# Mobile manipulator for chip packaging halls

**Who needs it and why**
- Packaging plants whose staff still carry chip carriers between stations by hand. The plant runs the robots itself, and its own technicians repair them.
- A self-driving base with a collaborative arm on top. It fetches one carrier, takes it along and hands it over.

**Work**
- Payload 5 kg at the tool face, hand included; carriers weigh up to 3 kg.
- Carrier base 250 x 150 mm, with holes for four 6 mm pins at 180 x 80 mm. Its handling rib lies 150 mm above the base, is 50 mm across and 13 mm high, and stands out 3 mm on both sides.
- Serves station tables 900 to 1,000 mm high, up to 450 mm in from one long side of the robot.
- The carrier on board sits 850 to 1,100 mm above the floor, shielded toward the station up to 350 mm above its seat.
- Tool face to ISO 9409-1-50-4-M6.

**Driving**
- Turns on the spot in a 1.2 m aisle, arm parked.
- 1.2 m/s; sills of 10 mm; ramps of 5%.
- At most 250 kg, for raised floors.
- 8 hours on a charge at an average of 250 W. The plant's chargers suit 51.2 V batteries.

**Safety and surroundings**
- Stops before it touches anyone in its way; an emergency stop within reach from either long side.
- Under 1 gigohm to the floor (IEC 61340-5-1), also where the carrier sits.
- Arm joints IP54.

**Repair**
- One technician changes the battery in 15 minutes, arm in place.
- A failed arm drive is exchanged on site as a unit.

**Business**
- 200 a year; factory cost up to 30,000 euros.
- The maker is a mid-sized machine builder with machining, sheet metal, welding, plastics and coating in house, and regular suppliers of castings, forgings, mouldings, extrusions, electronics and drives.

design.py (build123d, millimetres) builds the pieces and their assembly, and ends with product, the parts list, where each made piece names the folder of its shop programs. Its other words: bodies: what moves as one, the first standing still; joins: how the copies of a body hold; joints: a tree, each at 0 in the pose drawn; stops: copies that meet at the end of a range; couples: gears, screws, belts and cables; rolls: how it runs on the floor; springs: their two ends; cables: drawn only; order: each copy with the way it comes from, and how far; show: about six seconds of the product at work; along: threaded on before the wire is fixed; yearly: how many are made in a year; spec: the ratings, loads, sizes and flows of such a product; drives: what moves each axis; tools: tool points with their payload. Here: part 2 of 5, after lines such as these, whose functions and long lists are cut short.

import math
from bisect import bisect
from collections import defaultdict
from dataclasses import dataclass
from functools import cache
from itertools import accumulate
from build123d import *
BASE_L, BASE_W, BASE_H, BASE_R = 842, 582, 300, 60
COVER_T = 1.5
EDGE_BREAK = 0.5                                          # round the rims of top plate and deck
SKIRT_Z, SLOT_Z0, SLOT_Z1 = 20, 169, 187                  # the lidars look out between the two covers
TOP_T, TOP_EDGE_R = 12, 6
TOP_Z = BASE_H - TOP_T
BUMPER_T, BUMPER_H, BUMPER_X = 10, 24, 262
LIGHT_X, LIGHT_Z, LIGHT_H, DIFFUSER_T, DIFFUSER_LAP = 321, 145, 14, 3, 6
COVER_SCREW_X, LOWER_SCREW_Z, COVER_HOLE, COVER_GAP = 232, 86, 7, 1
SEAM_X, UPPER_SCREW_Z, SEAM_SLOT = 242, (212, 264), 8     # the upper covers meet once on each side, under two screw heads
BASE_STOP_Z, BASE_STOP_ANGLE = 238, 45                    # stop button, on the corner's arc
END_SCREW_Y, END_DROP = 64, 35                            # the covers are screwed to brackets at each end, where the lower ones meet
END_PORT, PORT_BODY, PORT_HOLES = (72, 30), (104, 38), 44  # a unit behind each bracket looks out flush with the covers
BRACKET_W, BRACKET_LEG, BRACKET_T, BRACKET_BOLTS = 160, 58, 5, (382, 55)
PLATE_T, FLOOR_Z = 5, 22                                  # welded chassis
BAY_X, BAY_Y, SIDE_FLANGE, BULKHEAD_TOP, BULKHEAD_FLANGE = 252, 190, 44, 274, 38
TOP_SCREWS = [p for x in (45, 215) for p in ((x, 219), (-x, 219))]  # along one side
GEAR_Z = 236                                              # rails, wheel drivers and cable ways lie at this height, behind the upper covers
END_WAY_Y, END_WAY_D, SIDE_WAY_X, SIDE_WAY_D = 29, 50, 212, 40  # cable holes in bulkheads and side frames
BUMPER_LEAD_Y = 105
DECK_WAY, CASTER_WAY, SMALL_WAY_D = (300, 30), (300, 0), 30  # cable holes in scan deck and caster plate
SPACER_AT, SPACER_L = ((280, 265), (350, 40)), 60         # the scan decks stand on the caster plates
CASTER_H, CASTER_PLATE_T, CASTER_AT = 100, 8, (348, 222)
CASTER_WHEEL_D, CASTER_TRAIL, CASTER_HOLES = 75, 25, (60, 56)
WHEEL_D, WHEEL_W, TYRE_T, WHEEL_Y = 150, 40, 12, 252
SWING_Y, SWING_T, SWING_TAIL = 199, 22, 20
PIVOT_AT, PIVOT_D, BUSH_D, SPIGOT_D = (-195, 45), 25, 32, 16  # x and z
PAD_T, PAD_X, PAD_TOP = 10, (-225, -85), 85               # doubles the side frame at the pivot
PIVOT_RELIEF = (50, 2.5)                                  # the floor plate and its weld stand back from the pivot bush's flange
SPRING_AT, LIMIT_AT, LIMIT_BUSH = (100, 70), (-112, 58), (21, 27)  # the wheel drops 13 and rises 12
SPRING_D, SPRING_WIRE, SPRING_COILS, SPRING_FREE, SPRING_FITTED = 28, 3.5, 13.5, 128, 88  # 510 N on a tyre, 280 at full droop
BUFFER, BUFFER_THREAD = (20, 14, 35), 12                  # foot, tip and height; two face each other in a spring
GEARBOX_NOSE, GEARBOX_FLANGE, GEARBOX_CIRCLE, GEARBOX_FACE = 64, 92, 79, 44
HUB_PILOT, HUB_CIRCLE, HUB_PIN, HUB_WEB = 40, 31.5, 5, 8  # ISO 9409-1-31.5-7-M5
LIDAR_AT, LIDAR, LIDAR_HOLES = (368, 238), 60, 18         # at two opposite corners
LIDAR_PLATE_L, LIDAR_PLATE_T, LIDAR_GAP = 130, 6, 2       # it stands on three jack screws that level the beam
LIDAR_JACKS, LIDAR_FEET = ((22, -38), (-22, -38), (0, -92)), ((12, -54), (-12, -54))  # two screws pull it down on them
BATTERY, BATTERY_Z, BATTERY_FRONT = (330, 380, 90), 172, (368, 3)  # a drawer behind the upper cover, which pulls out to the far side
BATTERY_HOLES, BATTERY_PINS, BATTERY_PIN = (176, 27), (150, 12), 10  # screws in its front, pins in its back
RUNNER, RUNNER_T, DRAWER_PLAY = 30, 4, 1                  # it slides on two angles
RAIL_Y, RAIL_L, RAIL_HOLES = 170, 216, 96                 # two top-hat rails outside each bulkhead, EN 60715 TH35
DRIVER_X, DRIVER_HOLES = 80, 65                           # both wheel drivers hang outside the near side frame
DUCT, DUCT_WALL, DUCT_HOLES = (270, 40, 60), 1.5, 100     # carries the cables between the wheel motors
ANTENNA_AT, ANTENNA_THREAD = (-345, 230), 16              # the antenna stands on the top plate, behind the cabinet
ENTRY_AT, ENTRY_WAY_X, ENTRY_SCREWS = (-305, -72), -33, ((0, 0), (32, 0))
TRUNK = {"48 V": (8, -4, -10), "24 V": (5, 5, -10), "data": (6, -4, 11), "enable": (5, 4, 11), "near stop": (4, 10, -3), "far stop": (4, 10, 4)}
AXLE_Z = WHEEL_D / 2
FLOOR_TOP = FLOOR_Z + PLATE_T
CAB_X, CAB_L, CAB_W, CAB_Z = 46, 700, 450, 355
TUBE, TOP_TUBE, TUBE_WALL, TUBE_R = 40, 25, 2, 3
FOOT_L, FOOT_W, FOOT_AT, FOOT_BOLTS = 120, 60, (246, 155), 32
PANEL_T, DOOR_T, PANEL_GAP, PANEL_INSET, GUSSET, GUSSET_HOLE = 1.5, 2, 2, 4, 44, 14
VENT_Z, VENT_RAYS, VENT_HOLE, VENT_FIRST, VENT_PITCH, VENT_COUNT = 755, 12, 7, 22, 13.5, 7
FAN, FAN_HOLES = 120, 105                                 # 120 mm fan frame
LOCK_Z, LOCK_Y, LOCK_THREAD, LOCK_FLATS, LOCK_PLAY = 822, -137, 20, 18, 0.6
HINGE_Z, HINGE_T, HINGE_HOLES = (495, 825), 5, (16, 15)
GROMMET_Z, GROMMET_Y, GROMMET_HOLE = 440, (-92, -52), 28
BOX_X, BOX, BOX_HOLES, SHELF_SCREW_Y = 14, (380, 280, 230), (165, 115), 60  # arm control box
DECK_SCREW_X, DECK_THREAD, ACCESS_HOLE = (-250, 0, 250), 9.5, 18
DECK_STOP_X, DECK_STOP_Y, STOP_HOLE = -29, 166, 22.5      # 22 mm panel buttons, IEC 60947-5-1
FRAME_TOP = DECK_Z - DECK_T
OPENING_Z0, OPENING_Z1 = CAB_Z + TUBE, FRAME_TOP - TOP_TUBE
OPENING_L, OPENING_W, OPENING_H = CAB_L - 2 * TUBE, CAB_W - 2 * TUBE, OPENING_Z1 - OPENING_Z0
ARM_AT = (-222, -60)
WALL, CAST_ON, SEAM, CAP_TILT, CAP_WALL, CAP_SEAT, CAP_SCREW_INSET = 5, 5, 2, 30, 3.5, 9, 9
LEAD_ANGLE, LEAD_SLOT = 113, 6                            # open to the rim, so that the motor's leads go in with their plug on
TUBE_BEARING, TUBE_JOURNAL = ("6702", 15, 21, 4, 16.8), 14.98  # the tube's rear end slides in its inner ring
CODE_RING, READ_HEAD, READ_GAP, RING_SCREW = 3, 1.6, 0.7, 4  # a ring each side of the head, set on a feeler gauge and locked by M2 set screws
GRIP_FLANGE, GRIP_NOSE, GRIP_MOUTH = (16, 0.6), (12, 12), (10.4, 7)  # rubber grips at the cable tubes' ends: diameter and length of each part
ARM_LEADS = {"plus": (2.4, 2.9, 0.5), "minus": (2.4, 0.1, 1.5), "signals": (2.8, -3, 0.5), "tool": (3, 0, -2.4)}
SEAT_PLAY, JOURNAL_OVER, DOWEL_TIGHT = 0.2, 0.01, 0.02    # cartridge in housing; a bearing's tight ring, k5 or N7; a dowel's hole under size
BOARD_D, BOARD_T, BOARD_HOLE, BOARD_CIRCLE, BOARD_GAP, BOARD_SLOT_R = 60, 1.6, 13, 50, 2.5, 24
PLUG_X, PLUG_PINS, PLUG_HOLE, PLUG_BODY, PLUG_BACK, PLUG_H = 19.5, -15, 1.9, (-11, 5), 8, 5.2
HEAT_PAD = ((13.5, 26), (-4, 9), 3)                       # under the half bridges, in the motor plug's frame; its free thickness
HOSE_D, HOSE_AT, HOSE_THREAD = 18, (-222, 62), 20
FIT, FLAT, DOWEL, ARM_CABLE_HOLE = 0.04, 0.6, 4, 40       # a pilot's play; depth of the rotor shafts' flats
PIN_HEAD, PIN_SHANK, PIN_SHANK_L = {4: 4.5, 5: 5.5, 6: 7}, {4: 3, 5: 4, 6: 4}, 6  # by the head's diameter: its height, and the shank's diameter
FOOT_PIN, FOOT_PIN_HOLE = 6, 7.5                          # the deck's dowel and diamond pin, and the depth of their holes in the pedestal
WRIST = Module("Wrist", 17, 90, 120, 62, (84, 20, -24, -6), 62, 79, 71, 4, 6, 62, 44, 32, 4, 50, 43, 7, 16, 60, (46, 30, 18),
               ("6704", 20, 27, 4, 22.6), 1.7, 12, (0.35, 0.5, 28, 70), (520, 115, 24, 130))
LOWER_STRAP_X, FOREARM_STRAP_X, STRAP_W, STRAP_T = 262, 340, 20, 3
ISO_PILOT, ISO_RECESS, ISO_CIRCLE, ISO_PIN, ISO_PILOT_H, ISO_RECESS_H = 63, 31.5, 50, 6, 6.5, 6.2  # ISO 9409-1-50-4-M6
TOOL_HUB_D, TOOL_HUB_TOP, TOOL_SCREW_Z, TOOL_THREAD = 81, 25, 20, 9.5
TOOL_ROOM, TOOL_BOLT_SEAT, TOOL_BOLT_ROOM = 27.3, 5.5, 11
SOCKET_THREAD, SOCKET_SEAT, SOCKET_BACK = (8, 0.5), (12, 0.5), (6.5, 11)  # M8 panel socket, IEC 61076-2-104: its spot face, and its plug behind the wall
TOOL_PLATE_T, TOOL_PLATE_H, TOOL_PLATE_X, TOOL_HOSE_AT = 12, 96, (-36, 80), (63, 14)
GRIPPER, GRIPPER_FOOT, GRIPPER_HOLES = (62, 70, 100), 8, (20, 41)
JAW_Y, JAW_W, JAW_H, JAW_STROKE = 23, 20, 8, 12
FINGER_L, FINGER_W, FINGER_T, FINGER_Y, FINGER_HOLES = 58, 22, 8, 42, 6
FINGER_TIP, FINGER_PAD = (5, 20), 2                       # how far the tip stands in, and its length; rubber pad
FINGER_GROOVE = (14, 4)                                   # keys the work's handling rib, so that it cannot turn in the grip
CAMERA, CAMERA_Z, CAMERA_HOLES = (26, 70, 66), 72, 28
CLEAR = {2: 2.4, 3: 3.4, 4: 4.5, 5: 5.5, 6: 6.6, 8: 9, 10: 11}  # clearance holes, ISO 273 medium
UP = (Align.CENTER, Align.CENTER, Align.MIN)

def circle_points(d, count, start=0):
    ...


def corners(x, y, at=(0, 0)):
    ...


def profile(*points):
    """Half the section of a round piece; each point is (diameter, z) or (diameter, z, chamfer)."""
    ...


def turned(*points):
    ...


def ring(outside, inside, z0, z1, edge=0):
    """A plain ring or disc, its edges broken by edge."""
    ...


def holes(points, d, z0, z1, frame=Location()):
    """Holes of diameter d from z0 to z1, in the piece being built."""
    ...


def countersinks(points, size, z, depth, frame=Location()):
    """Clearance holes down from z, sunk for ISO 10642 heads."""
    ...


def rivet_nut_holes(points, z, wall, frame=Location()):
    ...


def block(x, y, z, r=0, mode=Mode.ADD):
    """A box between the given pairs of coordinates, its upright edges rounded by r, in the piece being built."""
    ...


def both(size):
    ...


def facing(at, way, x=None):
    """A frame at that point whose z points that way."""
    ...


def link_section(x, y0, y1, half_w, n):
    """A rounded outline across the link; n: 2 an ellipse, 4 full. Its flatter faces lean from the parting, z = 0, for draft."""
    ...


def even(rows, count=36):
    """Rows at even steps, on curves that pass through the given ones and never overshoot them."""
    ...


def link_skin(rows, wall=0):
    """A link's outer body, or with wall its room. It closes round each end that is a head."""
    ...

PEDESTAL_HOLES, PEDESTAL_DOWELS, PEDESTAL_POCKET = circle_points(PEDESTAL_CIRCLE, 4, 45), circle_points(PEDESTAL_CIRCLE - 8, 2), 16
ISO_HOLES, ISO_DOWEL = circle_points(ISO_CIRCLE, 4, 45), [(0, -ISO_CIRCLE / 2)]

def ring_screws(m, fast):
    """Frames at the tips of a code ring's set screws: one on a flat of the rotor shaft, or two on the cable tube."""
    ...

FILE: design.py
def make_code_ring(m, fast):
    outside, bore, back = (m.shaft + 7, m.shaft + 0.02, m.shaft_end) if fast else (TUBE_BEARING[1] + 10, TUBE_BEARING[1], m.slow_ring)
    with BuildPart() as code_ring:
        add(ring(outside, bore, back, back + CODE_RING))
        for frame in ring_screws(m, fast):
            holes([(0, 0)], 2, -1, RING_SCREW + 2, frame)
    return code_ring.part


def make_lead_grip(grips=True):
    """A split plug for the board's hole or the output's bore, whose face is z = 0. Its nose reaches into the cable tube and holds each lead
    below the mouth in which they bend. Without grips it only lines the edge."""
    (flange, high), (nose, long), (mouth, deep), neck = GRIP_FLANGE, GRIP_NOSE, GRIP_MOUTH, BOARD_HOLE + 0.1
    floor = ((0, -long), (0, -deep), (mouth, -deep)) if grips else ((mouth, -long),)
    with BuildPart() as grip:
        revolve(profile((mouth + 2.4, high), (flange, high), (flange, 0), (neck, 0), (neck, -BOARD_T), (neck + 0.9, -BOARD_T), (nose, -BOARD_T - 1.5), (nose, -long, 0.3),
                        *floor, (mouth, -BOARD_T - 1)), Axis.Z)
        for d, x, y in ARM_LEADS.values():
            holes([(x, y)], d, -long, -deep)
    return grip.part


def make_connector(kind):
    """A board's socket with its plug in, in the connector's frame on top of the board."""
    wide, poles = kind
    with BuildPart() as pair:
        block((PLUG_X - wide / 2, PLUG_X + wide / 2), PLUG_BODY, (0, PLUG_H), 0.5)
        for x in poles:
            block((PLUG_X + x - 0.9, PLUG_X + x + 0.9), (PLUG_PINS - 0.9, PLUG_BODY[0]), (0, PLUG_H / 2 + 0.9))
            with Locations((PLUG_X + x, PLUG_PINS, -BOARD_T)):
                Cylinder(PLUG_HOLE / 2 - 0.15, BOARD_T, align=UP)
            with Locations(facing((PLUG_X + x, PLUG_BODY[1], PLUG_H / 2), (0, 1, 0))):
                Cylinder(1.5, PLUG_BACK - PLUG_BODY[1], align=UP)
    return pair.part


def make_heat_pad():  # drawn as thick as the gap that it is pressed into
    with BuildPart() as pad:
        block(*HEAT_PAD[:2], (-BOARD_GAP, 0), 1)
    return pad.part


def make_dust_ring(m):
    """Its lip is drawn free: the driven piece presses it back by 0.4."""
    return turned((m.seat + 1, 0), (m.d - 1, 0), (m.d - 1, SEAM - 0.4), (m.d - 3, SEAM - 0.4), (m.d - 3.5, SEAM + 0.4), (m.d - 4.5, SEAM + 0.4), (m.d - 5, SEAM - 0.4), (m.seat + 1, SEAM - 0.4))


def make_lead_sleeve():
    return ring(LEAD_SLOT - 0.1, LEAD_SLOT - 1, -12, 0)


def make_cap_seal(m):
    with BuildPart() as seal:
        Torus((m.groove + 1.5) / 2, 0.75)
    return seal.part


# ================================================================== hose fittings and tool
def strap_row(rows, x):
    return min(even(rows, 400), key=lambda row: abs(row[0] - x))


def strap_eye(rows, x, side):
    """Where the hose passes a strap, in the link's frame: on the outer face, or with side on the edge toward +z."""
    _, y0, y1, half_w, _ = strap_row(rows, x)
    reach = STRAP_T + HOSE_D / 2 + 3
    return Vector(x, (y0 + y1) / 2 + 8, half_w + reach) if side else Vector(x, y1 + reach, 0)


def make_strap(rows, x, side):
    ends = [strap_row(rows, x + way * STRAP_W / 2) for way in (-1, 1)]
    with BuildPart() as strap:
        add(Solid.make_loft([link_section(at, y0 - STRAP_T, y1 + STRAP_T, half_w + STRAP_T, n) for at, y0, y1, half_w, n in ends]))
        with Locations(facing(strap_eye(rows, x, side), (1, 0, 0))):
            Cylinder(HOSE_D / 2 + 5, STRAP_W - 4)
            Cylinder(HOSE_D / 2 + 1.5, STRAP_W, mode=Mode.SUBTRACT)
        add(link_skin(rows), mode=Mode.SUBTRACT)
    return strap.part


ELBOW_FITTING = (24, 30)  # height of the hose above the seat, and how far the socket reaches


def make_hose_elbow():
    high, reach = ELBOW_FITTING
    with BuildPart() as fitting:
        add(ring(HOSE_THREAD, 0, -10, 0))
        with BuildSketch():
            RegularPolygon(13.5, 6, major_radius=False)
        extrude(amount=4)
        Cylinder(12, high + 13, align=UP)
        with Locations(facing((0, 0, high), (1, 0, 0))):
            Cylinder(11.8, reach, align=UP)
            Cylinder(HOSE_D / 2 + 0.3, reach, align=UP, mode=Mode.SUBTRACT)
        holes([(0, 0)], 15, -10, high + 7)
    return fitting.part


SOCKET_WALL = (WRIST.d - TOOL_HUB_D) / 2 - SOCKET_SEAT[1]


def make_tool_socket():  # with the tool line's plug on its back
    (d, _), (plug, long) = SOCKET_THREAD, SOCKET_BACK
    return turned((0, -SOCKET_WALL - long), (plug, -SOCKET_WALL - long, 0.5), (plug, -SOCKET_WALL), (d, -SOCKET_WALL), (d, 0), (11, 0), (11, 2.5), (d, 2.5), (d, 8), (5.5, 8), (5.5, 3), (0, 3))


def make_tool_plate():
    with BuildPart() as plate:
        block(TOOL_PLATE_X, both(TOOL_PLATE_H), (0, TOOL_PLATE_T), 8)
        add(turned((0, 0), (ISO_RECESS - FIT, 0), (ISO_RECESS - FIT, -4, 0.5), (0, -4)))
        holes(ISO_HOLES, CLEAR[6], 0, TOOL_PLATE_T)
        holes(ISO_HOLES, TOOL_BOLT_ROOM, TOOL_BOLT_SEAT, TOOL_PLATE_T)
        holes(ISO_DOWEL, PIN_SHANK[ISO_PIN] - DOWEL_TIGHT, 0, TOOL_PLATE_T)  # the pilot centres the plate, and a diamond pin clocks it
        holes(corners(*GRIPPER_HOLES), 5, 0, TOOL_PLATE_T)
        holes([TOOL_HOSE_AT], HOSE_THREAD, 0, TOOL_PLATE_T)
    return plate.part


def make_gripper():
    x, y, z = GRIPPER
    reach = JAW_Y + JAW_W / 2
    with BuildPart() as body:
        block(both(x), both(TOOL_PLATE_H - 2), (0, GRIPPER_FOOT), 5)
        block(both(x), both(y), (0, z), 4)
        block(both(24.1), (-reach, reach), (z - 6, z), mode=Mode.SUBTRACT)
        block(both(32.1), (-reach, reach), (z - 12.05, z - 5.95), mode=Mode.SUBTRACT)  # T-slot of the jaws
        block(both(24.1), (-reach, reach), (z - 18.05, z - 12), mode=Mode.SUBTRACT)
        holes(corners(*GRIPPER_HOLES), CLEAR[5], 0, GRIPPER_FOOT)
        holes([(CAMERA_HOLES, 0), (-CAMERA_HOLES, 0)], 4, -8, 0, CAMERA_SEAT)
    return body.part


CAMERA_SEAT = facing((GRIPPER[0] / 2, 0, CAMERA_Z - TOOL_PLATE_T), (1, 0, 0), (0, 1, 0))


def make_jaw():
    z, span = GRIPPER[2], (JAW_Y - JAW_W / 2, JAW_Y + JAW_W / 2)
    with BuildPart() as jaw:
        block(both(24), span, (z - 12, z + JAW_H))
        block(both(32), span, (z - 12, z - 6))
        block((0.5, 12), (JAW_STROKE - span[1], span[1]), (z - 18, z - 12.2))  # its rack
        block((0.5, 12), span, (z - 13, z - 11))
        holes([(FINGER_HOLES, JAW_Y), (-FINGER_HOLES, JAW_Y)], 4, z - 3, z + JAW_H)
    return jaw.part


GROOVE_Z, GROOVE_FLOOR = FINGER_L - FINGER_TIP[1] / 2, FINGER_Y - FINGER_T - FINGER_TIP[0] + FINGER_GROOVE[1]


def make_finger(groove=True):
    inner, root, (step, long) = FINGER_Y - FINGER_T, JAW_Y - JAW_W / 2, FINGER_TIP
    with BuildPart() as finger:
        with BuildSketch(Plane.YZ) as side:
            Polygon((root, 0), (FINGER_Y, 0), (FINGER_Y, FINGER_L), (inner - step, FINGER_L), (inner - step, FINGER_L - long), (inner, FINGER_L - long - step),
                    (inner, FINGER_T), (root, FINGER_T), align=None)
            fillet([v for v in side.vertices() if abs(v.X - inner) < 0.1], 4.5)
        extrude(amount=FINGER_W / 2, both=True)
        if groove:
            block(both(FINGER_W), (0, GROOVE_FLOOR), [GROOVE_Z + z for z in both(FINGER_GROOVE[0])], mode=Mode.SUBTRACT)
        holes([(FINGER_HOLES, JAW_Y), (-FINGER_HOLES, JAW_Y)], CLEAR[4], 0, FINGER_T)
    return finger.part


def make_finger_pad():
    with BuildPart() as pad:
        block(both(FINGER_W - 2), (GROOVE_FLOOR - FINGER_PAD, GROOVE_FLOOR), [GROOVE_Z + z for z in both(FINGER_GROOVE[0] - 2)])
    return pad.part


def make_camera():
    """Drawn on its seat; the lenses look along y."""
    deep, wide, long = CAMERA
    with BuildPart() as camera:
        block(both(wide), both(long), (0, deep), 5)
        holes([(CAMERA_HOLES, 0), (-CAMERA_HOLES, 0)], CLEAR[4], 0, deep)
        holes([(CAMERA_HOLES, 0), (-CAMERA_HOLES, 0)], 8, deep - 6, deep)
        holes([(-20, 0), (0, 0), (20, 0)], 13, -2, 0, facing((0, long / 2, deep / 2), (0, 1, 0), (1, 0, 0)))
    return camera.part


# ================================================================== the base
SIDE_Y = BAY_Y + PLATE_T
INSIDE_X, INSIDE_Y = BASE_L / 2 - COVER_T, BASE_W / 2 - COVER_T
ARC_X, ARC_Y = BASE_L / 2 - BASE_R, BASE_W / 2 - BASE_R
ALONG_X, ALONG_Y = facing((0, 0, 0), (1, 0, 0), (0, 1, 0)), facing((0, 0, 0), (0, -1, 0), (1, 0, 0))  # their x and y are (y, z) and (x, z)
FOOT_HOLES = [(x, y + way * FOOT_BOLTS / 2) for x, y in corners(*FOOT_AT, (CAB_X, 0)) for way in (-1, 1)]


def folded(points, t, radius):
    """A bent section: points run along the outside of the bends, anticlockwise, and the sheet lies to their left."""
    points = [Vector(p) for p in points]
    normals = [(b - a).normalized().rotate(Axis.Z, 90) for a, b in zip(points, points[1:])]
    inner = [points[0] + normals[0] * t, *(p + (m + n) * t for p, m, n in zip(points[1:], normals, normals[1:])), points[-1] + normals[-1] * t]
    with BuildSketch() as section:
        Polygon(*points, *inner[::-1], align=None)
        for line, r in ((inner, radius), (points, radius + t)):
            fillet([v for v in section.vertices() if any((Vector(v) - p).length < 1e-3 for p in line[1:-1])], r)
    return section.sketch


def make_floor_plate():
    with BuildPart() as plate:
        with BuildSketch():
            Rectangle(2 * BAY_X, 2 * SIDE_Y)
            with Locations((0, SIDE_Y), (0, -SIDE_Y)):
                RectangleRounded(GEARBOX_FLANGE + 20, 30, 5, mode=Mode.SUBTRACT)
            with Locations((PIVOT_AT[0], SIDE_Y), (PIVOT_AT[0], -SIDE_Y)):
                RectangleRounded(PIVOT_RELIEF[0], 2 * PIVOT_RELIEF[1], 2, mode=Mode.SUBTRACT)
        extrude(amount=PLATE_T)
        holes(DUCT_SCREWS, 5, 0, PLATE_T)
    return plate.part


BATTERY_MIDDLE = BATTERY_Z + BATTERY[2] / 2
BATTERY_SCREWS, BATTERY_SOCKETS = corners(*BATTERY_HOLES, (0, BATTERY_MIDDLE)), [(way * BATTERY_PINS[0], BATTERY_Z + BATTERY_PINS[1]) for way in (-1, 1)]
DRIVER_SCREWS = [(way * DRIVER_X + x, GEAR_Z) for way in (-1, 1) for x in (-DRIVER_HOLES, DRIVER_HOLES)]
DUCT_SCREWS, RAIL_SCREWS = [(DUCT_HOLES, 0), (-DUCT_HOLES, 0)], [(way * RAIL_Y + y, GEAR_Z) for way in (-1, 1) for y in (-RAIL_HOLES, RAIL_HOLES)]
UPPER_SCREWS, SEAM_SCREWS = ([(x, z) for z in UPPER_SCREW_Z] for x in (SEAM_X, -SEAM_X))
LOWER_SCREWS, FLANGE_SCREWS = [(way * COVER_SCREW_X, LOWER_SCREW_Z) for way in (-1, 1)], [(COVER_SCREW_X, LOWER_SCREW_Z), *UPPER_SCREWS]
SWING_HOLES = ((PIVOT_AT, SPIGOT_D), (LIMIT_AT, CLEAR[10] + 1))


def side_wall(ahead):
    """What both side frames have, drawn on the near side; ahead is the way along x in which the robot's front then lies."""
    extrude(Plane.YZ * folded([(-BAY_Y, FLOOR_TOP), (-BAY_Y, TOP_Z), (-BAY_Y - SIDE_FLANGE, TOP_Z)], PLATE_T, PLATE_T), amount=BAY_X, both=True)
    with BuildSketch(Plane.XZ) as gearbox_slot:
        with Locations((0, AXLE_Z - 22)):
            SlotCenterToCenter(70, GEARBOX_FLANGE + 20, rotation=90)
    extrude(gearbox_slot.sketch, amount=SIDE_Y + 1, mode=Mode.SUBTRACT)
    for (x, z), d in (*SWING_HOLES, ((-SIDE_WAY_X, GEAR_Z), SIDE_WAY_D)):
        holes([(ahead * x, z)], d, BAY_Y, SIDE_Y, ALONG_Y)
    holes([(x, -y) for x, y in TOP_SCREWS], 5, TOP_Z - PLATE_T, TOP_Z)


def make_side_frame():  # the near one
    with BuildPart() as frame:
        side_wall(1)
        for points, d in (([(SIDE_WAY_X, GEAR_Z)], SIDE_WAY_D), (DRIVER_SCREWS, 5), (BATTERY_SOCKETS, BATTERY_PIN + DRAWER_PLAY)):
            holes(points, d, BAY_Y, SIDE_Y, ALONG_Y)
    return frame.part


def make_drawer_frame():  # the far one, with the battery's window
    with BuildPart() as frame:
        side_wall(-1)
        with BuildSketch(Plane.XZ):
            with Locations((0, BATTERY_MIDDLE)):
                RectangleRounded(BATTERY[0] + 4 * DRAWER_PLAY, BATTERY[2] + 4 * DRAWER_PLAY, 4)
        extrude(amount=SIDE_Y, mode=Mode.SUBTRACT)
        holes(BATTERY_SCREWS, 5, BAY_Y, SIDE_Y, ALONG_Y)
    return frame.part


def make_battery_runner():
    with BuildPart() as runner:
        with BuildSketch(Plane.YZ):
            Polygon((0, 0), (RUNNER, 0), (RUNNER, RUNNER_T), (RUNNER_T, RUNNER_T), (RUNNER_T, RUNNER), (0, RUNNER), align=None)
        extrude(amount=BAY_Y, both=True)
    return runner.part


def make_pivot_pad():  # lies on the side frame's inner face
    with BuildPart() as pad:
        block(PAD_X, (FLOOR_TOP, PAD_TOP), (0, PAD_T), 5)
        holes([PIVOT_AT], CLEAR[10], 0, PAD_T)
        holes([LIMIT_AT], 10, 0, PAD_T)
    return pad.part


def make_bulkhead():  # the one at +x
    face, tip = BAY_X + PLATE_T, BAY_X + PLATE_T - BULKHEAD_FLANGE
    with BuildPart() as wall:
        extrude(Plane.XY.offset(FLOOR_Z) * folded([(tip, -INSIDE_Y), (face, -INSIDE_Y), (face, INSIDE_Y), (tip, INSIDE_Y)], PLATE_T, PLATE_T), amount=BULKHEAD_TOP - FLOOR_Z, dir=(0, 0, 1))
        for way in (-1, 1):
            block((tip, face), (way * (SIDE_Y + 4), way * BASE_W), (SLOT_Z0 - 3, SLOT_Z1 + 3), mode=Mode.SUBTRACT)
        holes([(way * END_WAY_Y, GEAR_Z) for way in (-1, 1)], END_WAY_D, BAY_X, face, ALONG_X)
        holes(RAIL_SCREWS, 5, BAY_X, face, ALONG_X)
        holes(FLANGE_SCREWS, 5, -BASE_W, BASE_W, ALONG_Y)
    return wall.part


CASTER_SCREWS = [p for way in (-1, 1) for p in corners(CASTER_HOLES[0] / 2, CASTER_HOLES[1] / 2, (CASTER_AT[0], way * CASTER_AT[1]))]
LIDAR_PLATE_SCREWS = [(LIDAR_AT[0] + x, LIDAR_AT[1] + y) for x, y in LIDAR_FEET]
BRACKET_SCREWS = [(BRACKET_BOLTS[0], way * BRACKET_BOLTS[1]) for way in (-1, 1)]
SPACER_HOLES, SCAN_DECK_SCREWS = [(x, way * y) for x, y in SPACER_AT for way in (-1, 1)], [(way * x, -y) for x, y in SPACER_AT for way in (-1, 1)]


def make_caster_plate():  # the one at +x
    with BuildPart() as plate:
        with BuildSketch():
            RectangleRounded(BASE_L - 18, BASE_W - 18, BASE_R - 9)
            split(bisect_by=Plane.YZ.offset(BAY_X + PLATE_T))
        extrude(amount=CASTER_PLATE_T)
        for points, d in ((CASTER_SCREWS, 6), (LIDAR_PLATE_SCREWS + SPACER_HOLES, 5), (BRACKET_SCREWS, CLEAR[5]), ([CASTER_WAY], SMALL_WAY_D)):
            holes(points, d, 0, CASTER_PLATE_T)
    return plate.part


def make_spring_bracket():
    with BuildPart() as bracket:
        block(both(44), (SIDE_Y - SWING_Y - SWING_T / 2, 16), (0, PAD_T))
        fillet(bracket.edges().filter_by(Axis.Z).group_by(Axis.Y)[-1], 10)
        countersinks([(0, 0)], 6, PAD_T, PAD_T)
    return bracket.part


END_SCREWS, PORT_SCREWS = [(way * END_SCREW_Y, -END_DROP) for way in (-1, 1)], [(way * PORT_HOLES, -END_DROP) for way in (-1, 1)]


def make_end_bracket():  # hangs from z = 0 at the +x end
    with BuildPart() as bracket:
        extrude(Plane.XZ * folded([(INSIDE_X, -BRACKET_LEG), (INSIDE_X, 0), (INSIDE_X - BRACKET_LEG, 0)], BRACKET_T, BRACKET_T), amount=BRACKET_W / 2, both=True)
        holes(BRACKET_SCREWS, 5, -BRACKET_T, 0)
        holes(END_SCREWS, 5, INSIDE_X - BRACKET_T, INSIDE_X, ALONG_X)
        countersinks(PORT_SCREWS, 4, INSIDE_X, BRACKET_T, ALONG_X)
        with BuildSketch(Plane.YZ.offset(INSIDE_X)):
            with Locations((0, -END_DROP)):
                RectangleRounded(*END_PORT, 3)
        extrude(amount=-BRACKET_T, mode=Mode.SUBTRACT)
    return bracket.part


TOP_SUNK = [p for x, y in TOP_SCREWS + BRACKET_SCREWS for p in ((x, y), (-x, -y))]
ENTRY_HOLES = [(ENTRY_AT[0] + x, ENTRY_AT[1] + y) for x, y in ENTRY_SCREWS]
ENTRY_WAY, ENTRY_WAY_D = (ENTRY_AT[0] + ENTRY_WAY_X, ENTRY_AT[1]), 34


def make_top_plate(broken=True):
    with BuildPart() as plate:
        with BuildSketch():
            RectangleRounded(BASE_L, BASE_W, BASE_R)
        extrude(amount=TOP_T)
        fillet(plate.edges().group_by(Axis.Z)[-1], TOP_EDGE_R)
        if broken:
            chamfer(plate.edges().group_by(Axis.Z)[0], EDGE_BREAK)
        countersinks(TOP_SUNK, 5, TOP_T, TOP_T)
        for points, d in ((FOOT_HOLES, 8), (ENTRY_HOLES, 5), ([ENTRY_WAY], ENTRY_WAY_D), ([ANTENNA_AT], ANTENNA_THREAD)):
            holes(points, d, 0, TOP_T)
    return plate.part


def cover_band(path, z0, z1, side_screws, port_z):
    """A cover that is rolled round two corners along that path, with its holes in the near side and in the ends."""
    with BuildPart() as band:
        extrude(Plane.XY.offset(z0) * folded(path, COVER_T, BASE_R - COVER_T), amount=z1 - z0, dir=(0, 0, 1))
        holes(side_screws, COVER_HOLE, 0, BASE_W, ALONG_Y)
        holes([(way * END_SCREW_Y, port_z) for way in (-1, 1)], COVER_HOLE, -BASE_L, BASE_L, ALONG_X)
        block(both(2 * BASE_L), both(END_PORT[0] + 2), [port_z + z for z in both(END_PORT[1] + 2)], mode=Mode.SUBTRACT)
    return band.part


LIGHT_Y = ARC_Y - (ARC_X - LIGHT_X)
LOWER_PORT_Z, UPPER_PORT_Z = CASTER_H - END_DROP, TOP_Z - END_DROP


def make_lower_cover():
    """The near half, from the middle of one end to the middle of the other."""
    x, y, tip = BASE_L / 2, BASE_W / 2, COVER_GAP / 2
    with BuildPart() as cover:
        add(cover_band([(-x, -tip), (-x, -y), (x, -y), (x, -tip)], SKIRT_Z, SLOT_Z0, LOWER_SCREWS, LOWER_PORT_Z))
        for way in (-1, 1):
            block((way * LIGHT_X, way * BASE_L), (-BASE_W, -LIGHT_Y), (LIGHT_Z - LIGHT_H / 2, LIGHT_Z + LIGHT_H / 2), mode=Mode.SUBTRACT)
        holes([(-BUMPER_LEAD_Y, SKIRT_Z + BUMPER_H / 2)], 6, -BASE_L, BASE_L, ALONG_X)
    return cover.part


BASE_STOP = Pos(ARC_X, -ARC_Y, BASE_STOP_Z) * Rot(0, 0, BASE_STOP_ANGLE) * ALONG_Y * Pos(0, 0, BASE_R)


def make_upper_cover():
    """From the seam on the near side, round the front end, to the seam on the far side."""
    x, y, tip = BASE_L / 2, BASE_W / 2, COVER_GAP / 2
    with BuildPart() as cover:
        add(cover_band([(tip - SEAM_X, -y), (x, -y), (x, y), (tip + SEAM_X, y)], SLOT_Z1, TOP_Z - 0.5, UPPER_SCREWS, UPPER_PORT_Z))
        holes([(0, 0)], STOP_HOLE, -6, 1, BASE_STOP)
        for way in (-1, 1):
            with BuildSketch(Plane.XZ) as notches:
                with Locations(*[(way * u, z) for u, z in SEAM_SCREWS]):
                    SlotOverall(SEAM_SLOT, CLEAR[5])
            extrude(notches.sketch, amount=way * BASE_W, mode=Mode.SUBTRACT)
    return cover.part


def make_scan_deck():
    """The near half of the scan slot's floor. It stays on the chassis when the cover comes off."""
    with BuildPart() as deck:
        with BuildSketch():
            RectangleRounded(2 * INSIDE_X - 2, 2 * INSIDE_Y - 2, BASE_R - COVER_T - 1)
            split(bisect_by=Plane.XZ.offset(0.5))
            RectangleRounded(2 * (BAY_X + PLATE_T + 2), 2 * (SIDE_Y + 6), 2, mode=Mode.SUBTRACT)
            with Locations((-LIDAR_AT[0], -LIDAR_AT[1] - LIDAR / 2 + LIDAR_PLATE_L / 2)):
                RectangleRounded(LIDAR + 4, LIDAR_PLATE_L + 4, 8, mode=Mode.SUBTRACT)
            with Locations((DECK_WAY[0], -DECK_WAY[1]), (-DECK_WAY[0], -DECK_WAY[1])):
                Circle(SMALL_WAY_D / 2, mode=Mode.SUBTRACT)
        extrude(amount=COVER_T)
        holes(SCAN_DECK_SCREWS, COVER_HOLE, 0, COVER_T)
    return deck.part

def make_spacer():
    with BuildPart() as spacer:
        with BuildSketch():
            RegularPolygon(5, 6, major_radius=False)
        extrude(amount=SPACER_L)
        add(ring(5, 0, -CASTER_PLATE_T, 0))
        holes([(0, 0)], 5, SPACER_L - 10, SPACER_L)
    return spacer.part


def corner_strip(inset, t, reach, high):
    """A strip round a corner of the base, about the arc's centre; its outside lies inset from the cover's."""
    r = BASE_R - inset
    with BuildPart() as strip:
        extrude(folded([(r, -reach), (r, r), (-reach, r)], t, r - t), amount=high / 2, both=True)
    return strip.part


def make_diffuser():
    return corner_strip(COVER_T, DIFFUSER_T, ARC_X - LIGHT_X + DIFFUSER_LAP, LIGHT_H + 2 * DIFFUSER_LAP)


def make_light_strip():
    return corner_strip(COVER_T + DIFFUSER_T, 2.5, ARC_X - LIGHT_X, 10)


def make_bumper():
    """One quarter: it wraps a corner and runs to the middle of the end."""
    x, y = BASE_L / 2 + BUMPER_T, BASE_W / 2 + BUMPER_T
    with BuildPart() as bumper:
        extrude(folded([(x, 0.5), (x, y), (BUMPER_X, y)], BUMPER_T, BASE_R), amount=BUMPER_H / 2, both=True)
        outside = [e for e in bumper.edges() if abs(abs((e @ 0.5).Z) - BUMPER_H / 2) < 0.01 and e.length > 2 * BUMPER_T and
                   ((e @ 0.5).X > x - 1 or (e @ 0.5).Y > y - 1 or (e.geom_type == GeomType.CIRCLE and e.radius > BASE_R + 1))]
        fillet(outside, BUMPER_T / 2)
    return bumper.part


# ------------------------------------------------------------------ wheel drive; z is the axle, outward from the swing arm's inner face
GEARBOX_HOLES, HUB_HOLES, HUB_DOWEL = circle_points(GEARBOX_CIRCLE, 6), circle_points(HUB_CIRCLE, 8)[1:], [(HUB_CIRCLE / 2, 0)]
RIM_D, RIM_Z = WHEEL_D - 2 * TYRE_T, WHEEL_Y - WHEEL_W / 2 - SWING_Y
PIVOT, LIMIT, TAIL = ((x, z - AXLE_Z) for x, z in (PIVOT_AT, LIMIT_AT, SPRING_AT))  # on the right arm; the left one is the same piece, its other face inward
SWING_BORES, SPRING_SEAT = (((0, 0), GEARBOX_NOSE), (PIVOT, BUSH_D), (LIMIT, LIMIT_BUSH[1])), facing((*TAIL, SWING_T / 2), (0, 1, 0))


def make_swing_arm():
    (x, y), (spring, seat), hub, eye = PIVOT, TAIL, GEARBOX_FLANGE / 2 + 2, BUSH_D / 2 + 6
    root, tail = spring - 24, spring + 15
    with BuildPart() as arm:
        with BuildSketch() as outline:
            Polygon((x - eye, y - eye), (26, -hub), (root, seat - SWING_TAIL), (tail, seat - SWING_TAIL), (tail, seat), (root, seat),
                    (26, hub), (-26, hub), (x + eye, y + eye), (x - eye, y + eye), align=None)
            fillet([v for v in outline.vertices() if v.X < tail - 1], 18)
            fillet(outline.vertices().group_by(Axis.X)[-1], 4)
        extrude(amount=SWING_T)
        for point, d in SWING_BORES:
            with Locations(point):
                add(turned((0, 0), (d + 1, 0), (d, 0.5), (d, SWING_T - 0.5), (d + 1, SWING_T), (0, SWING_T)), mode=Mode.SUBTRACT)
        holes(GEARBOX_HOLES, CLEAR[5], 0, SWING_T)
        holes([(0, 0)], CLEAR[6], -SWING_TAIL, 0, SPRING_SEAT)
    return arm.part


def make_limit_bush():
    return ring(LIMIT_BUSH[1] - FIT, LIMIT_BUSH[0], 0, SWING_T, 0.3)


def make_buffer():
    foot, tip, high = BUFFER
    return turned((6, 0), (foot, 0), (foot, 3), (tip, high), (0, high), (0, BUFFER_THREAD), (6, BUFFER_THREAD))


def make_pivot_bush():
    flange = SWING_Y - SIDE_Y - 0.1
    return turned((PIVOT_D, -flange, 0.4), (BUSH_D + 7, -flange), (BUSH_D + 7, 0), (BUSH_D + 0.04, 0), (BUSH_D + 0.04, SWING_T, 0.5), (PIVOT_D, SWING_T, 0.5))


def make_pivot_sleeve():
    seat, top = SIDE_Y - SWING_Y, SWING_T + 0.1
    with BuildPart() as sleeve:
        revolve(profile((10.5, seat - 4), (SPIGOT_D - 0.3, seat - 4, 0.5), (SPIGOT_D - 0.3, seat), (PIVOT_D - 0.05, seat, 0.3), (PIVOT_D - 0.05, top), (BUSH_D + 2, top), (BUSH_D + 2, top + 4, 0.5), (10.5, top + 4)), Axis.Z)
    return sleeve.part


def make_wheel_spring():  # drawn as a tube of its fitted length
    return ring(SPRING_D, SPRING_D - 2 * SPRING_WIRE, 0, SPRING_FITTED)


def make_wheel_hub():
    top, web = RIM_Z + WHEEL_W, GEARBOX_FACE + HUB_WEB
    with BuildPart() as hub:
        revolve(profile((RIM_D - 12, RIM_Z, 0.5), (RIM_D, RIM_Z, 1), (RIM_D, top, 1), (RIM_D - 12, top, 0.5), (RIM_D - 12, web), (16, web), (16, GEARBOX_FACE),
                        (HUB_PILOT, GEARBOX_FACE), (HUB_PILOT, GEARBOX_FACE - 2.5, 0.5), (RIM_D - 12, GEARBOX_FACE - 2.5)), Axis.Z)
        holes(HUB_HOLES, CLEAR[5], GEARBOX_FACE, web)
        holes(HUB_DOWEL, PIN_SHANK[HUB_PIN] - DOWEL_TIGHT, GEARBOX_FACE, web)
    return hub.part


def make_tyre():
    return turned((RIM_D + FIT, RIM_Z), (WHEEL_D, RIM_Z, 2.5), (WHEEL_D, RIM_Z + WHEEL_W, 2.5), (RIM_D + FIT, RIM_Z + WHEEL_W))


def make_gearbox():
    nose, end = GEARBOX_NOSE - FIT, GEARBOX_FACE - 6
    with BuildPart() as case:
        revolve(profile((0, -48), (GEARBOX_NOSE, -48, 2), (GEARBOX_NOSE, -8), (GEARBOX_FLANGE, -8, 0.5), (GEARBOX_FLANGE, 0, 0.5), (nose, 0), (nose, end, 1),
                        (HUB_PILOT + 0.1, end), (HUB_PILOT + 0.1, end - 6), (52.1, end - 6), (52.1, end - 20.2), (0, end - 20.2)), Axis.Z)
        holes(GEARBOX_HOLES, 5, -8, 0)
    return case.part


def make_gearbox_output():
    end = GEARBOX_FACE - 6
    with BuildPart() as output:
        revolve(profile((0, end - 20.1), (52, end - 20.1), (52, end - 6.1), (HUB_PILOT - FIT, end - 6.1), (HUB_PILOT - FIT, GEARBOX_FACE, 0.5), (0, GEARBOX_FACE)), Axis.Z)
        holes(HUB_HOLES, 5, GEARBOX_FACE - 10, GEARBOX_FACE)
        holes(HUB_DOWEL, HUB_PIN, GEARBOX_FACE - 6, GEARBOX_FACE)
    return output.part


def make_wheel_motor():
    with BuildPart() as motor:
        block(both(60), both(60), (-118, -48), 7)
        block(both(57), both(57), (-152, -118), 9)   # brake
        add(ring(54, 0, -172, -152, 2))              # encoder
        block(both(22), (20, 42), (-112, -88), 2)    # power socket
        block(both(16), (20, 38), (-168, -154), 2)   # encoder socket
    return motor.part


def make_caster_top():
    with BuildPart() as top:
        block(both(CASTER_HOLES[0] + 18), both(CASTER_HOLES[1] + 18), (CASTER_H - 3, CASTER_H), 8)
        add(turned((0, CASTER_H - 3), (50, CASTER_H - 3), (50, CASTER_H - 10), (14, CASTER_H - 10), (14, CASTER_H - 15.2), (22, CASTER_H - 15.2), (22, CASTER_H - 18), (0, CASTER_H - 18)))
        holes(corners(CASTER_HOLES[0] / 2, CASTER_HOLES[1] / 2), CLEAR[6], CASTER_H - 3, CASTER_H)
    return top.part


def make_caster_fork():
    axle, crown = CASTER_WHEEL_D / 2, CASTER_H - 15.1
    with BuildPart() as fork:
        with BuildSketch(Plane.XZ) as cheek:
            Polygon((-26, crown), (-CASTER_TRAIL - 11, axle - 10), (-CASTER_TRAIL + 9, axle - 10), (22, crown - 8), (22, crown), align=None)
            fillet(cheek.vertices().group_by(Axis.Y)[0], 8)
        extrude(amount=19, both=True)
        block((-50, 30), both(32), (0, crown), mode=Mode.SUBTRACT)
        add(ring(66, 14.1, crown, crown + 5))
        with Locations(Pos(-CASTER_TRAIL, 0, axle) * Rot(90, 0, 0)):
            Cylinder(5, 44)
    return fork.part


def make_caster_wheel():
    return turned((10.1, -15.9), (22, -15.9), (24, -12), (54, -12), (56, -14), (CASTER_WHEEL_D, -14, 3), (CASTER_WHEEL_D, 14, 3), (56, 14), (54, 12), (24, 12), (22, 15.9), (10.1, 15.9))


# ------------------------------------------------------------------ the base's electrics
LIDAR_SCREWS = [(LIDAR_HOLES, LIDAR_HOLES), (-LIDAR_HOLES, -LIDAR_HOLES)]


def make_lidar_plate():
    with BuildPart() as plate:
        block(both(LIDAR), (LIDAR / 2 - LIDAR_PLATE_L, LIDAR / 2), (0, LIDAR_PLATE_T), 8)
        holes(LIDAR_FEET, CLEAR[5], 0, LIDAR_PLATE_T)
        holes(LIDAR_JACKS, 5, 0, LIDAR_PLATE_T)
        countersinks([(x, -y) for x, y in LIDAR_SCREWS], 4, 0, LIDAR_PLATE_T, Rot(180, 0, 0))
    return plate.part


def make_lidar():
    with BuildPart() as lidar:
        block(both(LIDAR), both(LIDAR), (0, 50), 8)
        add(turned((0, 50), (58, 50), (52, 78), (46, 86), (0, 86)))
        with Locations(facing((0, -LIDAR / 2, 25), (0, -1, 0))):
            Cylinder(6, 8, align=UP)
        holes(LIDAR_SCREWS, 4, 0, 10)
    return lidar.part


BATTERY_PLUGS, BATTERY_PLUG_L = {"plus": (118, 14), "minus": (118, -8), "data": (72, 14), "button": (72, -8)}, 30


def make_battery():
    """Its front plate bears on z = 0, and y is up. Handle and plugs are on that plate."""
    (wide, deep, high), (front, t) = BATTERY, BATTERY_FRONT
    with BuildPart() as battery:
        block(both(wide), both(high), (-deep, 0), 4)
        block(both(front), both(high), (0, t), 4)
        with Locations(*[(way * BATTERY_PINS[0], BATTERY_PINS[1] - high / 2, -deep) for way in (-1, 1)]):
            add(turned((0, 0), (BATTERY_PIN, 0), (BATTERY_PIN, deep - 2 * SIDE_Y, 2), (0, deep - 2 * SIDE_Y)))
        with Locations(*[(x, y, t) for x, y in BATTERY_PLUGS.values()]):
            Box(22, 22, BATTERY_PLUG_L - t, align=UP)
        block((-100, 40), both(14), (t, 35), 3)
        block((-88, 28), both(14), (t, 27), mode=Mode.SUBTRACT)
        holes(corners(*BATTERY_HOLES), CLEAR[5], 0, t)
    return battery.part


DRIVER, DRIVER_FOOT, DRIVER_PLUG_H = (116, 76, 32), 3, 6
DRIVER_SOCKETS = [(x, y) for x in range(-44, 45, 22) for y in (18, -18)]
DRIVER_FEET, PORT_FEET = ([(d, 0), (-d, 0)] for d in (DRIVER_HOLES, PORT_HOLES))
PORT_DEPTH, PORT_FACE = {"Charge contacts": 20, "Charge socket": 35, "Service panel": 35, "Breaker": 55}, BRACKET_T + COVER_T


def make_wheel_driver():
    wide, high, deep = DRIVER
    with BuildPart() as driver:
        block(both(wide), both(high), (0, deep), 4)
        block(both(2 * DRIVER_HOLES + 12), both(high), (0, DRIVER_FOOT), 4)
        with Locations(*[(x, y, deep) for x, y in DRIVER_SOCKETS]):
            Box(16, 14, DRIVER_PLUG_H, align=UP)
        holes(DRIVER_FEET, CLEAR[5], 0, DRIVER_FOOT)
    return driver.part


def make_cable_duct():  # its slotted walls are drawn plain
    long, wide, high = DUCT
    with BuildPart() as duct:
        block(both(long), both(wide), (0, high))
        block(both(long), both(wide - 2 * DUCT_WALL), (DUCT_WALL, high - DUCT_WALL), mode=Mode.SUBTRACT)
        block(both(long), both(wide / 2), (DUCT_WALL, high), mode=Mode.SUBTRACT)
        holes(DUCT_SCREWS, CLEAR[5], 0, DUCT_WALL)
    return duct.part


def make_antenna():
    with BuildPart() as antenna:
        add(ring(50, 0, 0, 22))
        fillet(antenna.edges().group_by(Axis.Z)[-1], 10)
        add(ring(ANTENNA_THREAD, 0, -TOP_T - 3, 0))
    return antenna.part


def port_unit(name, face):
    """A unit that is screwed to the back of an end bracket, z = 0; its nose reaches through the window as far as face."""
    block(both(PORT_BODY[0]), both(PORT_BODY[1]), (-PORT_DEPTH[name], 0), 4)
    block(both(END_PORT[0] - 1), both(END_PORT[1] - 1), (0, face), 3)
    holes(PORT_FEET, 4, -10, 0)


def make_charge_socket():
    with BuildPart() as inlet:
        port_unit("Charge socket", PORT_FACE)
        block(both(38), both(17), (-14, PORT_FACE), 2, Mode.SUBTRACT)  # takes a keyed two-pole 50 A plug
    return inlet.part


def make_charge_contacts():
    with BuildPart() as contacts:
        port_unit("Charge contacts", PORT_FACE - 2)
        for x, wide in ((-21, 24), (0, 6), (21, 24)):  # the narrow one is the pilot
            block((x - wide / 2, x + wide / 2), both(22), (PORT_FACE - 2, PORT_FACE), 2)
    return contacts.part


def make_service_panel():
    with BuildPart() as panel:
        port_unit("Service panel", PORT_FACE - 3)
        with Locations(*[(x, 0, PORT_FACE - 3) for x in (-25, -7, 11)]):  # power, reset, brake release
            Cylinder(7.5, 3, align=UP)
        holes([(27, 0)], 6, -6, PORT_FACE)
    return panel.part


def make_breaker():
    with BuildPart() as breaker:
        port_unit("Breaker", PORT_FACE)
        block(both(50), both(20), (0, PORT_FACE), 2, Mode.SUBTRACT)
        block((-23, 0), both(16), (0, PORT_FACE - 1), 2)  # its rocker, sunk so that no knock moves it
    return breaker.part


RAIL_H, RAIL_BODY, RAIL_CROWN, RAIL_TERMINALS = 7.5, 84, (46, 18), 33  # a unit's crown stands between its two rows of terminals
# Each unit: the end of the base that it is at, y of each copy, width, height
RAIL_UNITS = {"Terminal block": (-1, (-91,), 50, 44), "Contactor": (-1, (-205, -140), 45, 70), "Precharge": (-1, (-172.5,), 18, 70),
              "Router": (-1, (81,), 30, 70), "Branch fuses": (-1, (128,), 62, 70), "Converter": (-1, (200,), 80, 70), "Fuse": (-1, (247,), 12, 70),
              "Safety relay": (1, (-111,), 90, 90), "Brake relay": (1, (-168,), 22, 90), "Charge relay": (1, (-198,), 36, 70), "Speaker": (1, (-242,), 50, 44),
              "Controller": (1, (146,), 160, 70)}


def make_rail():
    with BuildPart() as rail:
        with BuildSketch(Plane.XZ):
            Polygon((-17.5, RAIL_H), (-17.5, RAIL_H - 1), (-13.5, RAIL_H - 1), (-13.5, 0), (13.5, 0), (13.5, RAIL_H - 1), (17.5, RAIL_H - 1), (17.5, RAIL_H),
                    (12.5, RAIL_H), (12.5, 1), (-12.5, 1), (-12.5, RAIL_H), align=None)
        extrude(amount=RAIL_L / 2, both=True)
        holes([(0, RAIL_HOLES), (0, -RAIL_HOLES)], CLEAR[5], 0, 1)
    return rail.part


def terminal_row(wide):
    """Places of a unit's terminals along the rail, from the middle outward."""
    pitch = 18 if wide > 100 else 8
    count = int(wide // pitch)
    return sorted(((k - (count - 1) / 2) * pitch for k in range(count)), key=abs)


def make_rail_unit(name):
    _, _, wide, high = RAIL_UNITS[name]
    top, shoulder = RAIL_H + high, RAIL_H + high - RAIL_CROWN[1]
    with BuildPart() as unit:
        block(both(RAIL_BODY), both(wide), (RAIL_H - 4, shoulder - 4))
        block(both(RAIL_CROWN[0]), both(wide), (RAIL_H, top))
        with Locations(*[(row * RAIL_TERMINALS, y, shoulder - 4) for row in (-1, 1) for y in terminal_row(wide)]):
            Box(12, 15 if wide > 100 else 7, 4, align=UP)
        if name == "Speaker":
            with Locations((0, 0, top)):
                with GridLocations(6, 0, 6, 1):
                    Box(2.5, wide - 12, 6, mode=Mode.SUBTRACT)
        block(both(35), both(wide), (RAIL_H - 1, RAIL_H), mode=Mode.SUBTRACT)
        block(both(33), both(wide), (0, RAIL_H), mode=Mode.SUBTRACT)
    return unit.part


def make_cable_entry():
    with BuildPart() as entry:
        block(both(90), both(44), (0, 16), 5)
        for d, x, y in TRUNK.values():
            holes([(ENTRY_WAY_X + x, y)], d, 0, 16)
        holes(ENTRY_SCREWS, CLEAR[5], 0, 16)
        holes(ENTRY_SCREWS, 10, 10, 16)
    return entry.part


def make_grommet(hole, wall, bore):
    return turned((bore, -2), (hole + 6, -2), (hole + 6, 0), (hole, 0), (hole, wall), (hole + 2, wall), (hole, wall + 2), (bore, wall + 2))


def make_stop_button():
    with BuildPart() as button:
        revolve(profile((0, -26), (22, -26), (22, 3), (26, 3), (26, 9), (18, 9), (18, 12), (36, 12), (36, 19), (30, 24), (16, 26), (0, 26.5)), Axis.Z)
    return button.part


def make_stop_collar():
    return turned((22.3, 0), (40, 0), (38, 3), (22.3, 3))


def make_stop_block():
    """Its ring nut bears on z = 0."""
    with BuildPart() as contacts:
        add(ring(28, 0, -8, 0))
        block(both(30), both(30), (-44, -8), 2)
        holes([(0, 0)], 22, -28, 0)
    return contacts.part


# ================================================================== the cabinet
def make_tube(length, high):
    """Box tube along x; its underside is z = 0."""
    with BuildPart() as tube:
        with BuildSketch(Plane.YZ):
            with Locations((0, high / 2)):
                RectangleRounded(TUBE, high, TUBE_R)
                RectangleRounded(TUBE - 2 * TUBE_WALL, high - 2 * TUBE_WALL, TUBE_R - TUBE_WALL, mode=Mode.SUBTRACT)
        extrude(amount=length / 2, both=True)
    return tube.part


POST_L = FRAME_TOP - CAB_Z
HINGE_POST_HOLES = [(z + way * HINGE_HOLES[1] - CAB_Z - POST_L / 2, HINGE_HOLES[0] - PANEL_GAP / 2 - TUBE / 2) for z in HINGE_Z for way in (-1, 1)]
CROSS_RAIL_BOLTS = [(way * FOOT_AT[1] + side * FOOT_BOLTS / 2, 0) for way in (-1, 1) for side in (-1, 1)]
CROSS_RAIL_SCREWS = [(SHELF_SCREW_Y, 0), (-SHELF_SCREW_Y, 0)]


def make_post():
    return make_tube(POST_L, TUBE)


def make_hinge_post():
    with BuildPart() as post:
        add(make_post())
        rivet_nut_holes([(x, -y) for x, y in HINGE_POST_HOLES], 0, TUBE_WALL, Rot(180, 0, 0))
    return post.part


def make_sill(length):
    return make_tube(length, TUBE)


def make_top_rail(length, screws):
    with BuildPart() as rail:
        add(make_tube(length, TOP_TUBE))
        holes([(x, 0) for x in screws], CLEAR[6], TOP_TUBE - TUBE_WALL, TOP_TUBE)
        holes([(x, 0) for x in screws], ACCESS_HOLE - 4, 0, TUBE_WALL)
    return rail.part


def make_cross_rail():
    with BuildPart() as rail:
        add(make_tube(OPENING_W, TUBE))
        holes(CROSS_RAIL_BOLTS, CLEAR[8], 0, TUBE_WALL)
        holes(CROSS_RAIL_BOLTS, ACCESS_HOLE, TUBE - TUBE_WALL, TUBE)
        rivet_nut_holes(CROSS_RAIL_SCREWS, TUBE, TUBE_WALL)
    return rail.part


def make_gusset():
    with BuildPart() as gusset:
        with BuildSketch():
            Polygon((4, 0), (GUSSET, 0), (GUSSET, 6), (6, GUSSET), (0, GUSSET), (0, 4), align=None)
        extrude(amount=PLATE_T)
        holes([(GUSSET_HOLE, GUSSET_HOLE)], 5, 0, PLATE_T)
    return gusset.part


def make_lug():
    with BuildPart() as lug:
        block((0, GUSSET_HOLE + 10), both(30), (0, PLATE_T))
        fillet(lug.edges().filter_by(Axis.Z).group_by(Axis.X)[-1], 6)
        holes([(GUSSET_HOLE, 0)], 5, 0, PLATE_T)
    return lug.part


def make_strike():
    with BuildPart() as strike:
        block((0, 24), both(50), (0, PLATE_T))
        fillet(strike.edges().filter_by(Axis.Z).group_by(Axis.X)[-1], 6)
    return strike.part


def make_foot():
    with BuildPart() as foot:
        Box(FOOT_L, FOOT_W, CAB_Z - BASE_H, align=UP)
        holes([(0, FOOT_BOLTS / 2), (0, -FOOT_BOLTS / 2)], CLEAR[8], 0, CAB_Z - BASE_H)
    return foot.part


def make_shelf():
    with BuildPart() as shelf:
        block(both(OPENING_L - 2 * PANEL_GAP - 20), both(OPENING_W - 2 * PANEL_GAP), (0, DOOR_T), 5)
        holes(corners(FOOT_AT[0], SHELF_SCREW_Y), 5, 0, DOOR_T)
        holes(corners(*BOX_HOLES, (BOX_X, 0)), CLEAR[6], 0, DOOR_T)
    return shelf.part


OPENING_Z = (OPENING_Z0 + OPENING_Z1) / 2


def panel_screws(width):
    x = width / 2 - GUSSET_HOLE
    return [*corners(x, OPENING_H / 2 - GUSSET_HOLE), (x, 0), (-x, 0)]


def panel(width, t):
    """A panel for an opening of that width, seen from outside; its inner face is z = 0."""
    block(both(width - 2 * PANEL_GAP), both(OPENING_H - 2 * PANEL_GAP), (0, t), 3)


FAN_SCREWS = corners(FAN_HOLES / 2, FAN_HOLES / 2, (0, VENT_Z - OPENING_Z))


def make_vent_panel():
    with BuildPart() as side:
        panel(OPENING_L, PANEL_T)
        with BuildSketch():
            with Locations((0, VENT_Z - OPENING_Z)):
                Circle(VENT_HOLE / 2)
                for k in range(VENT_COUNT):
                    with PolarLocations(VENT_FIRST + k * VENT_PITCH, VENT_RAYS):
                        Circle(VENT_HOLE / 2)
        extrude(amount=PANEL_T, mode=Mode.SUBTRACT)
        holes(panel_screws(OPENING_L), COVER_HOLE, 0, PANEL_T)
        holes(FAN_SCREWS, CLEAR[4], 0, PANEL_T)
    return side.part


def make_end_panel():
    with BuildPart() as end:
        panel(OPENING_W, PANEL_T)
        holes(panel_screws(OPENING_W), COVER_HOLE, 0, PANEL_T)
        holes([(-y, GROMMET_Z - OPENING_Z) for y in GROMMET_Y], GROMMET_HOLE, 0, PANEL_T)
    return end.part


HINGE_Y = OPENING_W / 2 - PANEL_GAP / 2
DOOR_SCREWS = [(HINGE_Y - HINGE_HOLES[0], z + way * HINGE_HOLES[1] - OPENING_Z) for z in HINGE_Z for way in (-1, 1)]


def lock_section(play=0):
    """The lock's barrel: two flats keep it from turning in the door."""
    with BuildSketch() as section:
        Circle((LOCK_THREAD + play) / 2)
        Rectangle(LOCK_FLATS + play, 2 * LOCK_THREAD, mode=Mode.INTERSECT)
    return section.sketch


def make_door():
    with BuildPart() as door:
        panel(OPENING_W, DOOR_T)
        holes(DOOR_SCREWS, 5, 0, DOOR_T)  # wide, so that the door can be set in its opening
        extrude(Pos(LOCK_Y, LOCK_Z - OPENING_Z) * lock_section(0.4), amount=DOOR_T, mode=Mode.SUBTRACT)
    return door.part


def make_hinge_leaf(fixed):  # lies on z = 0 with its pin along y
    way, pin = 1 if fixed else -1, Pos(0, 0, HINGE_T) * Rot(90, 0, 0)
    with BuildPart() as leaf:
        block((way * (HINGE_T + 0.3), way * 25), both(50), (0, HINGE_T), 1)
        for y0, y1 in ((-25, -10), (10, 25)) if fixed else ((-9.9, 9.9),):
            block((0, way * (HINGE_T + 2)), (y0, y1), (0, HINGE_T))
            with Locations(Pos(0, (y0 + y1) / 2, 0) * pin):
                Cylinder(HINGE_T - 0.2, y1 - y0)
        with Locations(pin):
            Cylinder(2.5, 48) if fixed else Cylinder(2.55, 48, mode=Mode.SUBTRACT)
        countersinks([(way * HINGE_HOLES[0], y) for y in (-HINGE_HOLES[1], HINGE_HOLES[1])], 4, HINGE_T, HINGE_T)
    return leaf.part


def sector(r0, r1, z0, z1, start, sweep, mode=Mode.ADD):
    with BuildSketch(Plane.XZ.rotated((0, 0, start))) as section:
        with Locations(((r0 + r1) / 2, (z0 + z1) / 2)):
            Rectangle(r1 - r0, z1 - z0)
    revolve(section.sketch, Axis.Z, sweep, mode=mode)


LOCK_CAM_Z = -DOOR_T - PLATE_T - LOCK_PLAY  # the cam's outer face, behind the strike


def make_lock_housing():
    with BuildPart() as housing:
        block(both(30), (-17, 118), (0, 5), 8)
        extrude(lock_section(), amount=LOCK_CAM_Z + 0.1)
        holes([(0, 0)], 10.1, LOCK_CAM_Z, 5)
        sector(8, 12, 2.5, 5, -105, 120, Mode.SUBTRACT)
    return housing.part


def make_lock_handle():
    with BuildPart() as handle:
        add(turned((0, 5.1), (28, 5.1), (28, 22, 3), (0, 22)))
        block(both(18), (0, 112), (5.1, 14), 4)
        add(ring(10, 0, LOCK_CAM_Z, 5.1))
        block(both(7), both(7), (LOCK_CAM_Z - 2.8, LOCK_CAM_Z))
        sector(8.3, 11.7, 2.7, 5.1, -15, 30)
        holes([(0, 0)], 5, LOCK_CAM_Z - 2.8, LOCK_CAM_Z + 8)
    return handle.part


def make_lock_nut():
    with BuildPart() as nut:
        with BuildSketch(Plane.XY.offset(-DOOR_T)):
            RegularPolygon(12, 6, major_radius=False)
            Circle(LOCK_THREAD / 2, mode=Mode.SUBTRACT)
        extrude(amount=-4)
    return nut.part


def make_lock_cam():
    with BuildPart() as cam:
        block((-38, 10), both(18), (LOCK_CAM_Z - 3, LOCK_CAM_Z), 6)
        block(both(7.05), both(7.05), (LOCK_CAM_Z - 3, LOCK_CAM_Z), mode=Mode.SUBTRACT)
    return cam.part


def make_fan():
    with BuildPart() as fan:
        block(both(FAN), both(FAN), (-25, 0), 6)
        holes([(0, 0)], FAN - 5, -25, 0)
        add(ring(42, 0, -25, -3))
        with Locations((0, 0, -24)):
            Box(FAN - 3, 5, 2)
            Box(5, FAN - 3, 2)
        with PolarLocations(37, 7):
            with Locations(Pos(0, 0, -12) * Rot(32, 0, 0)):
                Box(36, 22, 1.2)
        holes(corners(FAN_HOLES / 2, FAN_HOLES / 2), 4, -25, 0)
    return fan.part


def make_control_box():
    x, y, z = BOX
    with BuildPart() as box:
        block(both(x), both(y), (0, z), 8)
        with Locations(*[facing((-x / 2, at, high), (-1, 0, 0)) for at, high in BOX_SOCKETS.values()]):
            Cylinder(13, 18, align=UP)
        block(both(130), both(18), (z, z + 30), 4)
        block(both(106), both(18), (z, z + 20), mode=Mode.SUBTRACT)
        holes(corners(*BOX_HOLES), 6, 0, 12)
    return box.part


BOX_SOCKETS = {"arm": (ARM_AT[1], 170), "tool": (HOSE_AT[1], 170), "fans": (0, 170), "24 V": (-122, 43), "48 V": (-92, 43), "data": (-52, 43), "enable": (-22, 43)}
DECK_SCREWS = [(CAB_X + x, way * (CAB_W - TUBE) / 2) for x in DECK_SCREW_X for way in (-1, 1)] + [(CAB_X + way * (CAB_L - TUBE) / 2, 0) for way in (-1, 1)]
DECK_STOPS = [(DECK_STOP_X, way * DECK_STOP_Y) for way in (-1, 1)]
ARM_BOLTS, ARM_DOWELS = ([(ARM_AT[0] + x, ARM_AT[1] + y) for x, y in points] for points in (PEDESTAL_HOLES, PEDESTAL_DOWELS))
DECK_PIN_SEATS = [([point], d - DOWEL_TIGHT) for point, d in zip(ARM_DOWELS, (FOOT_PIN, PIN_SHANK[FOOT_PIN]))]
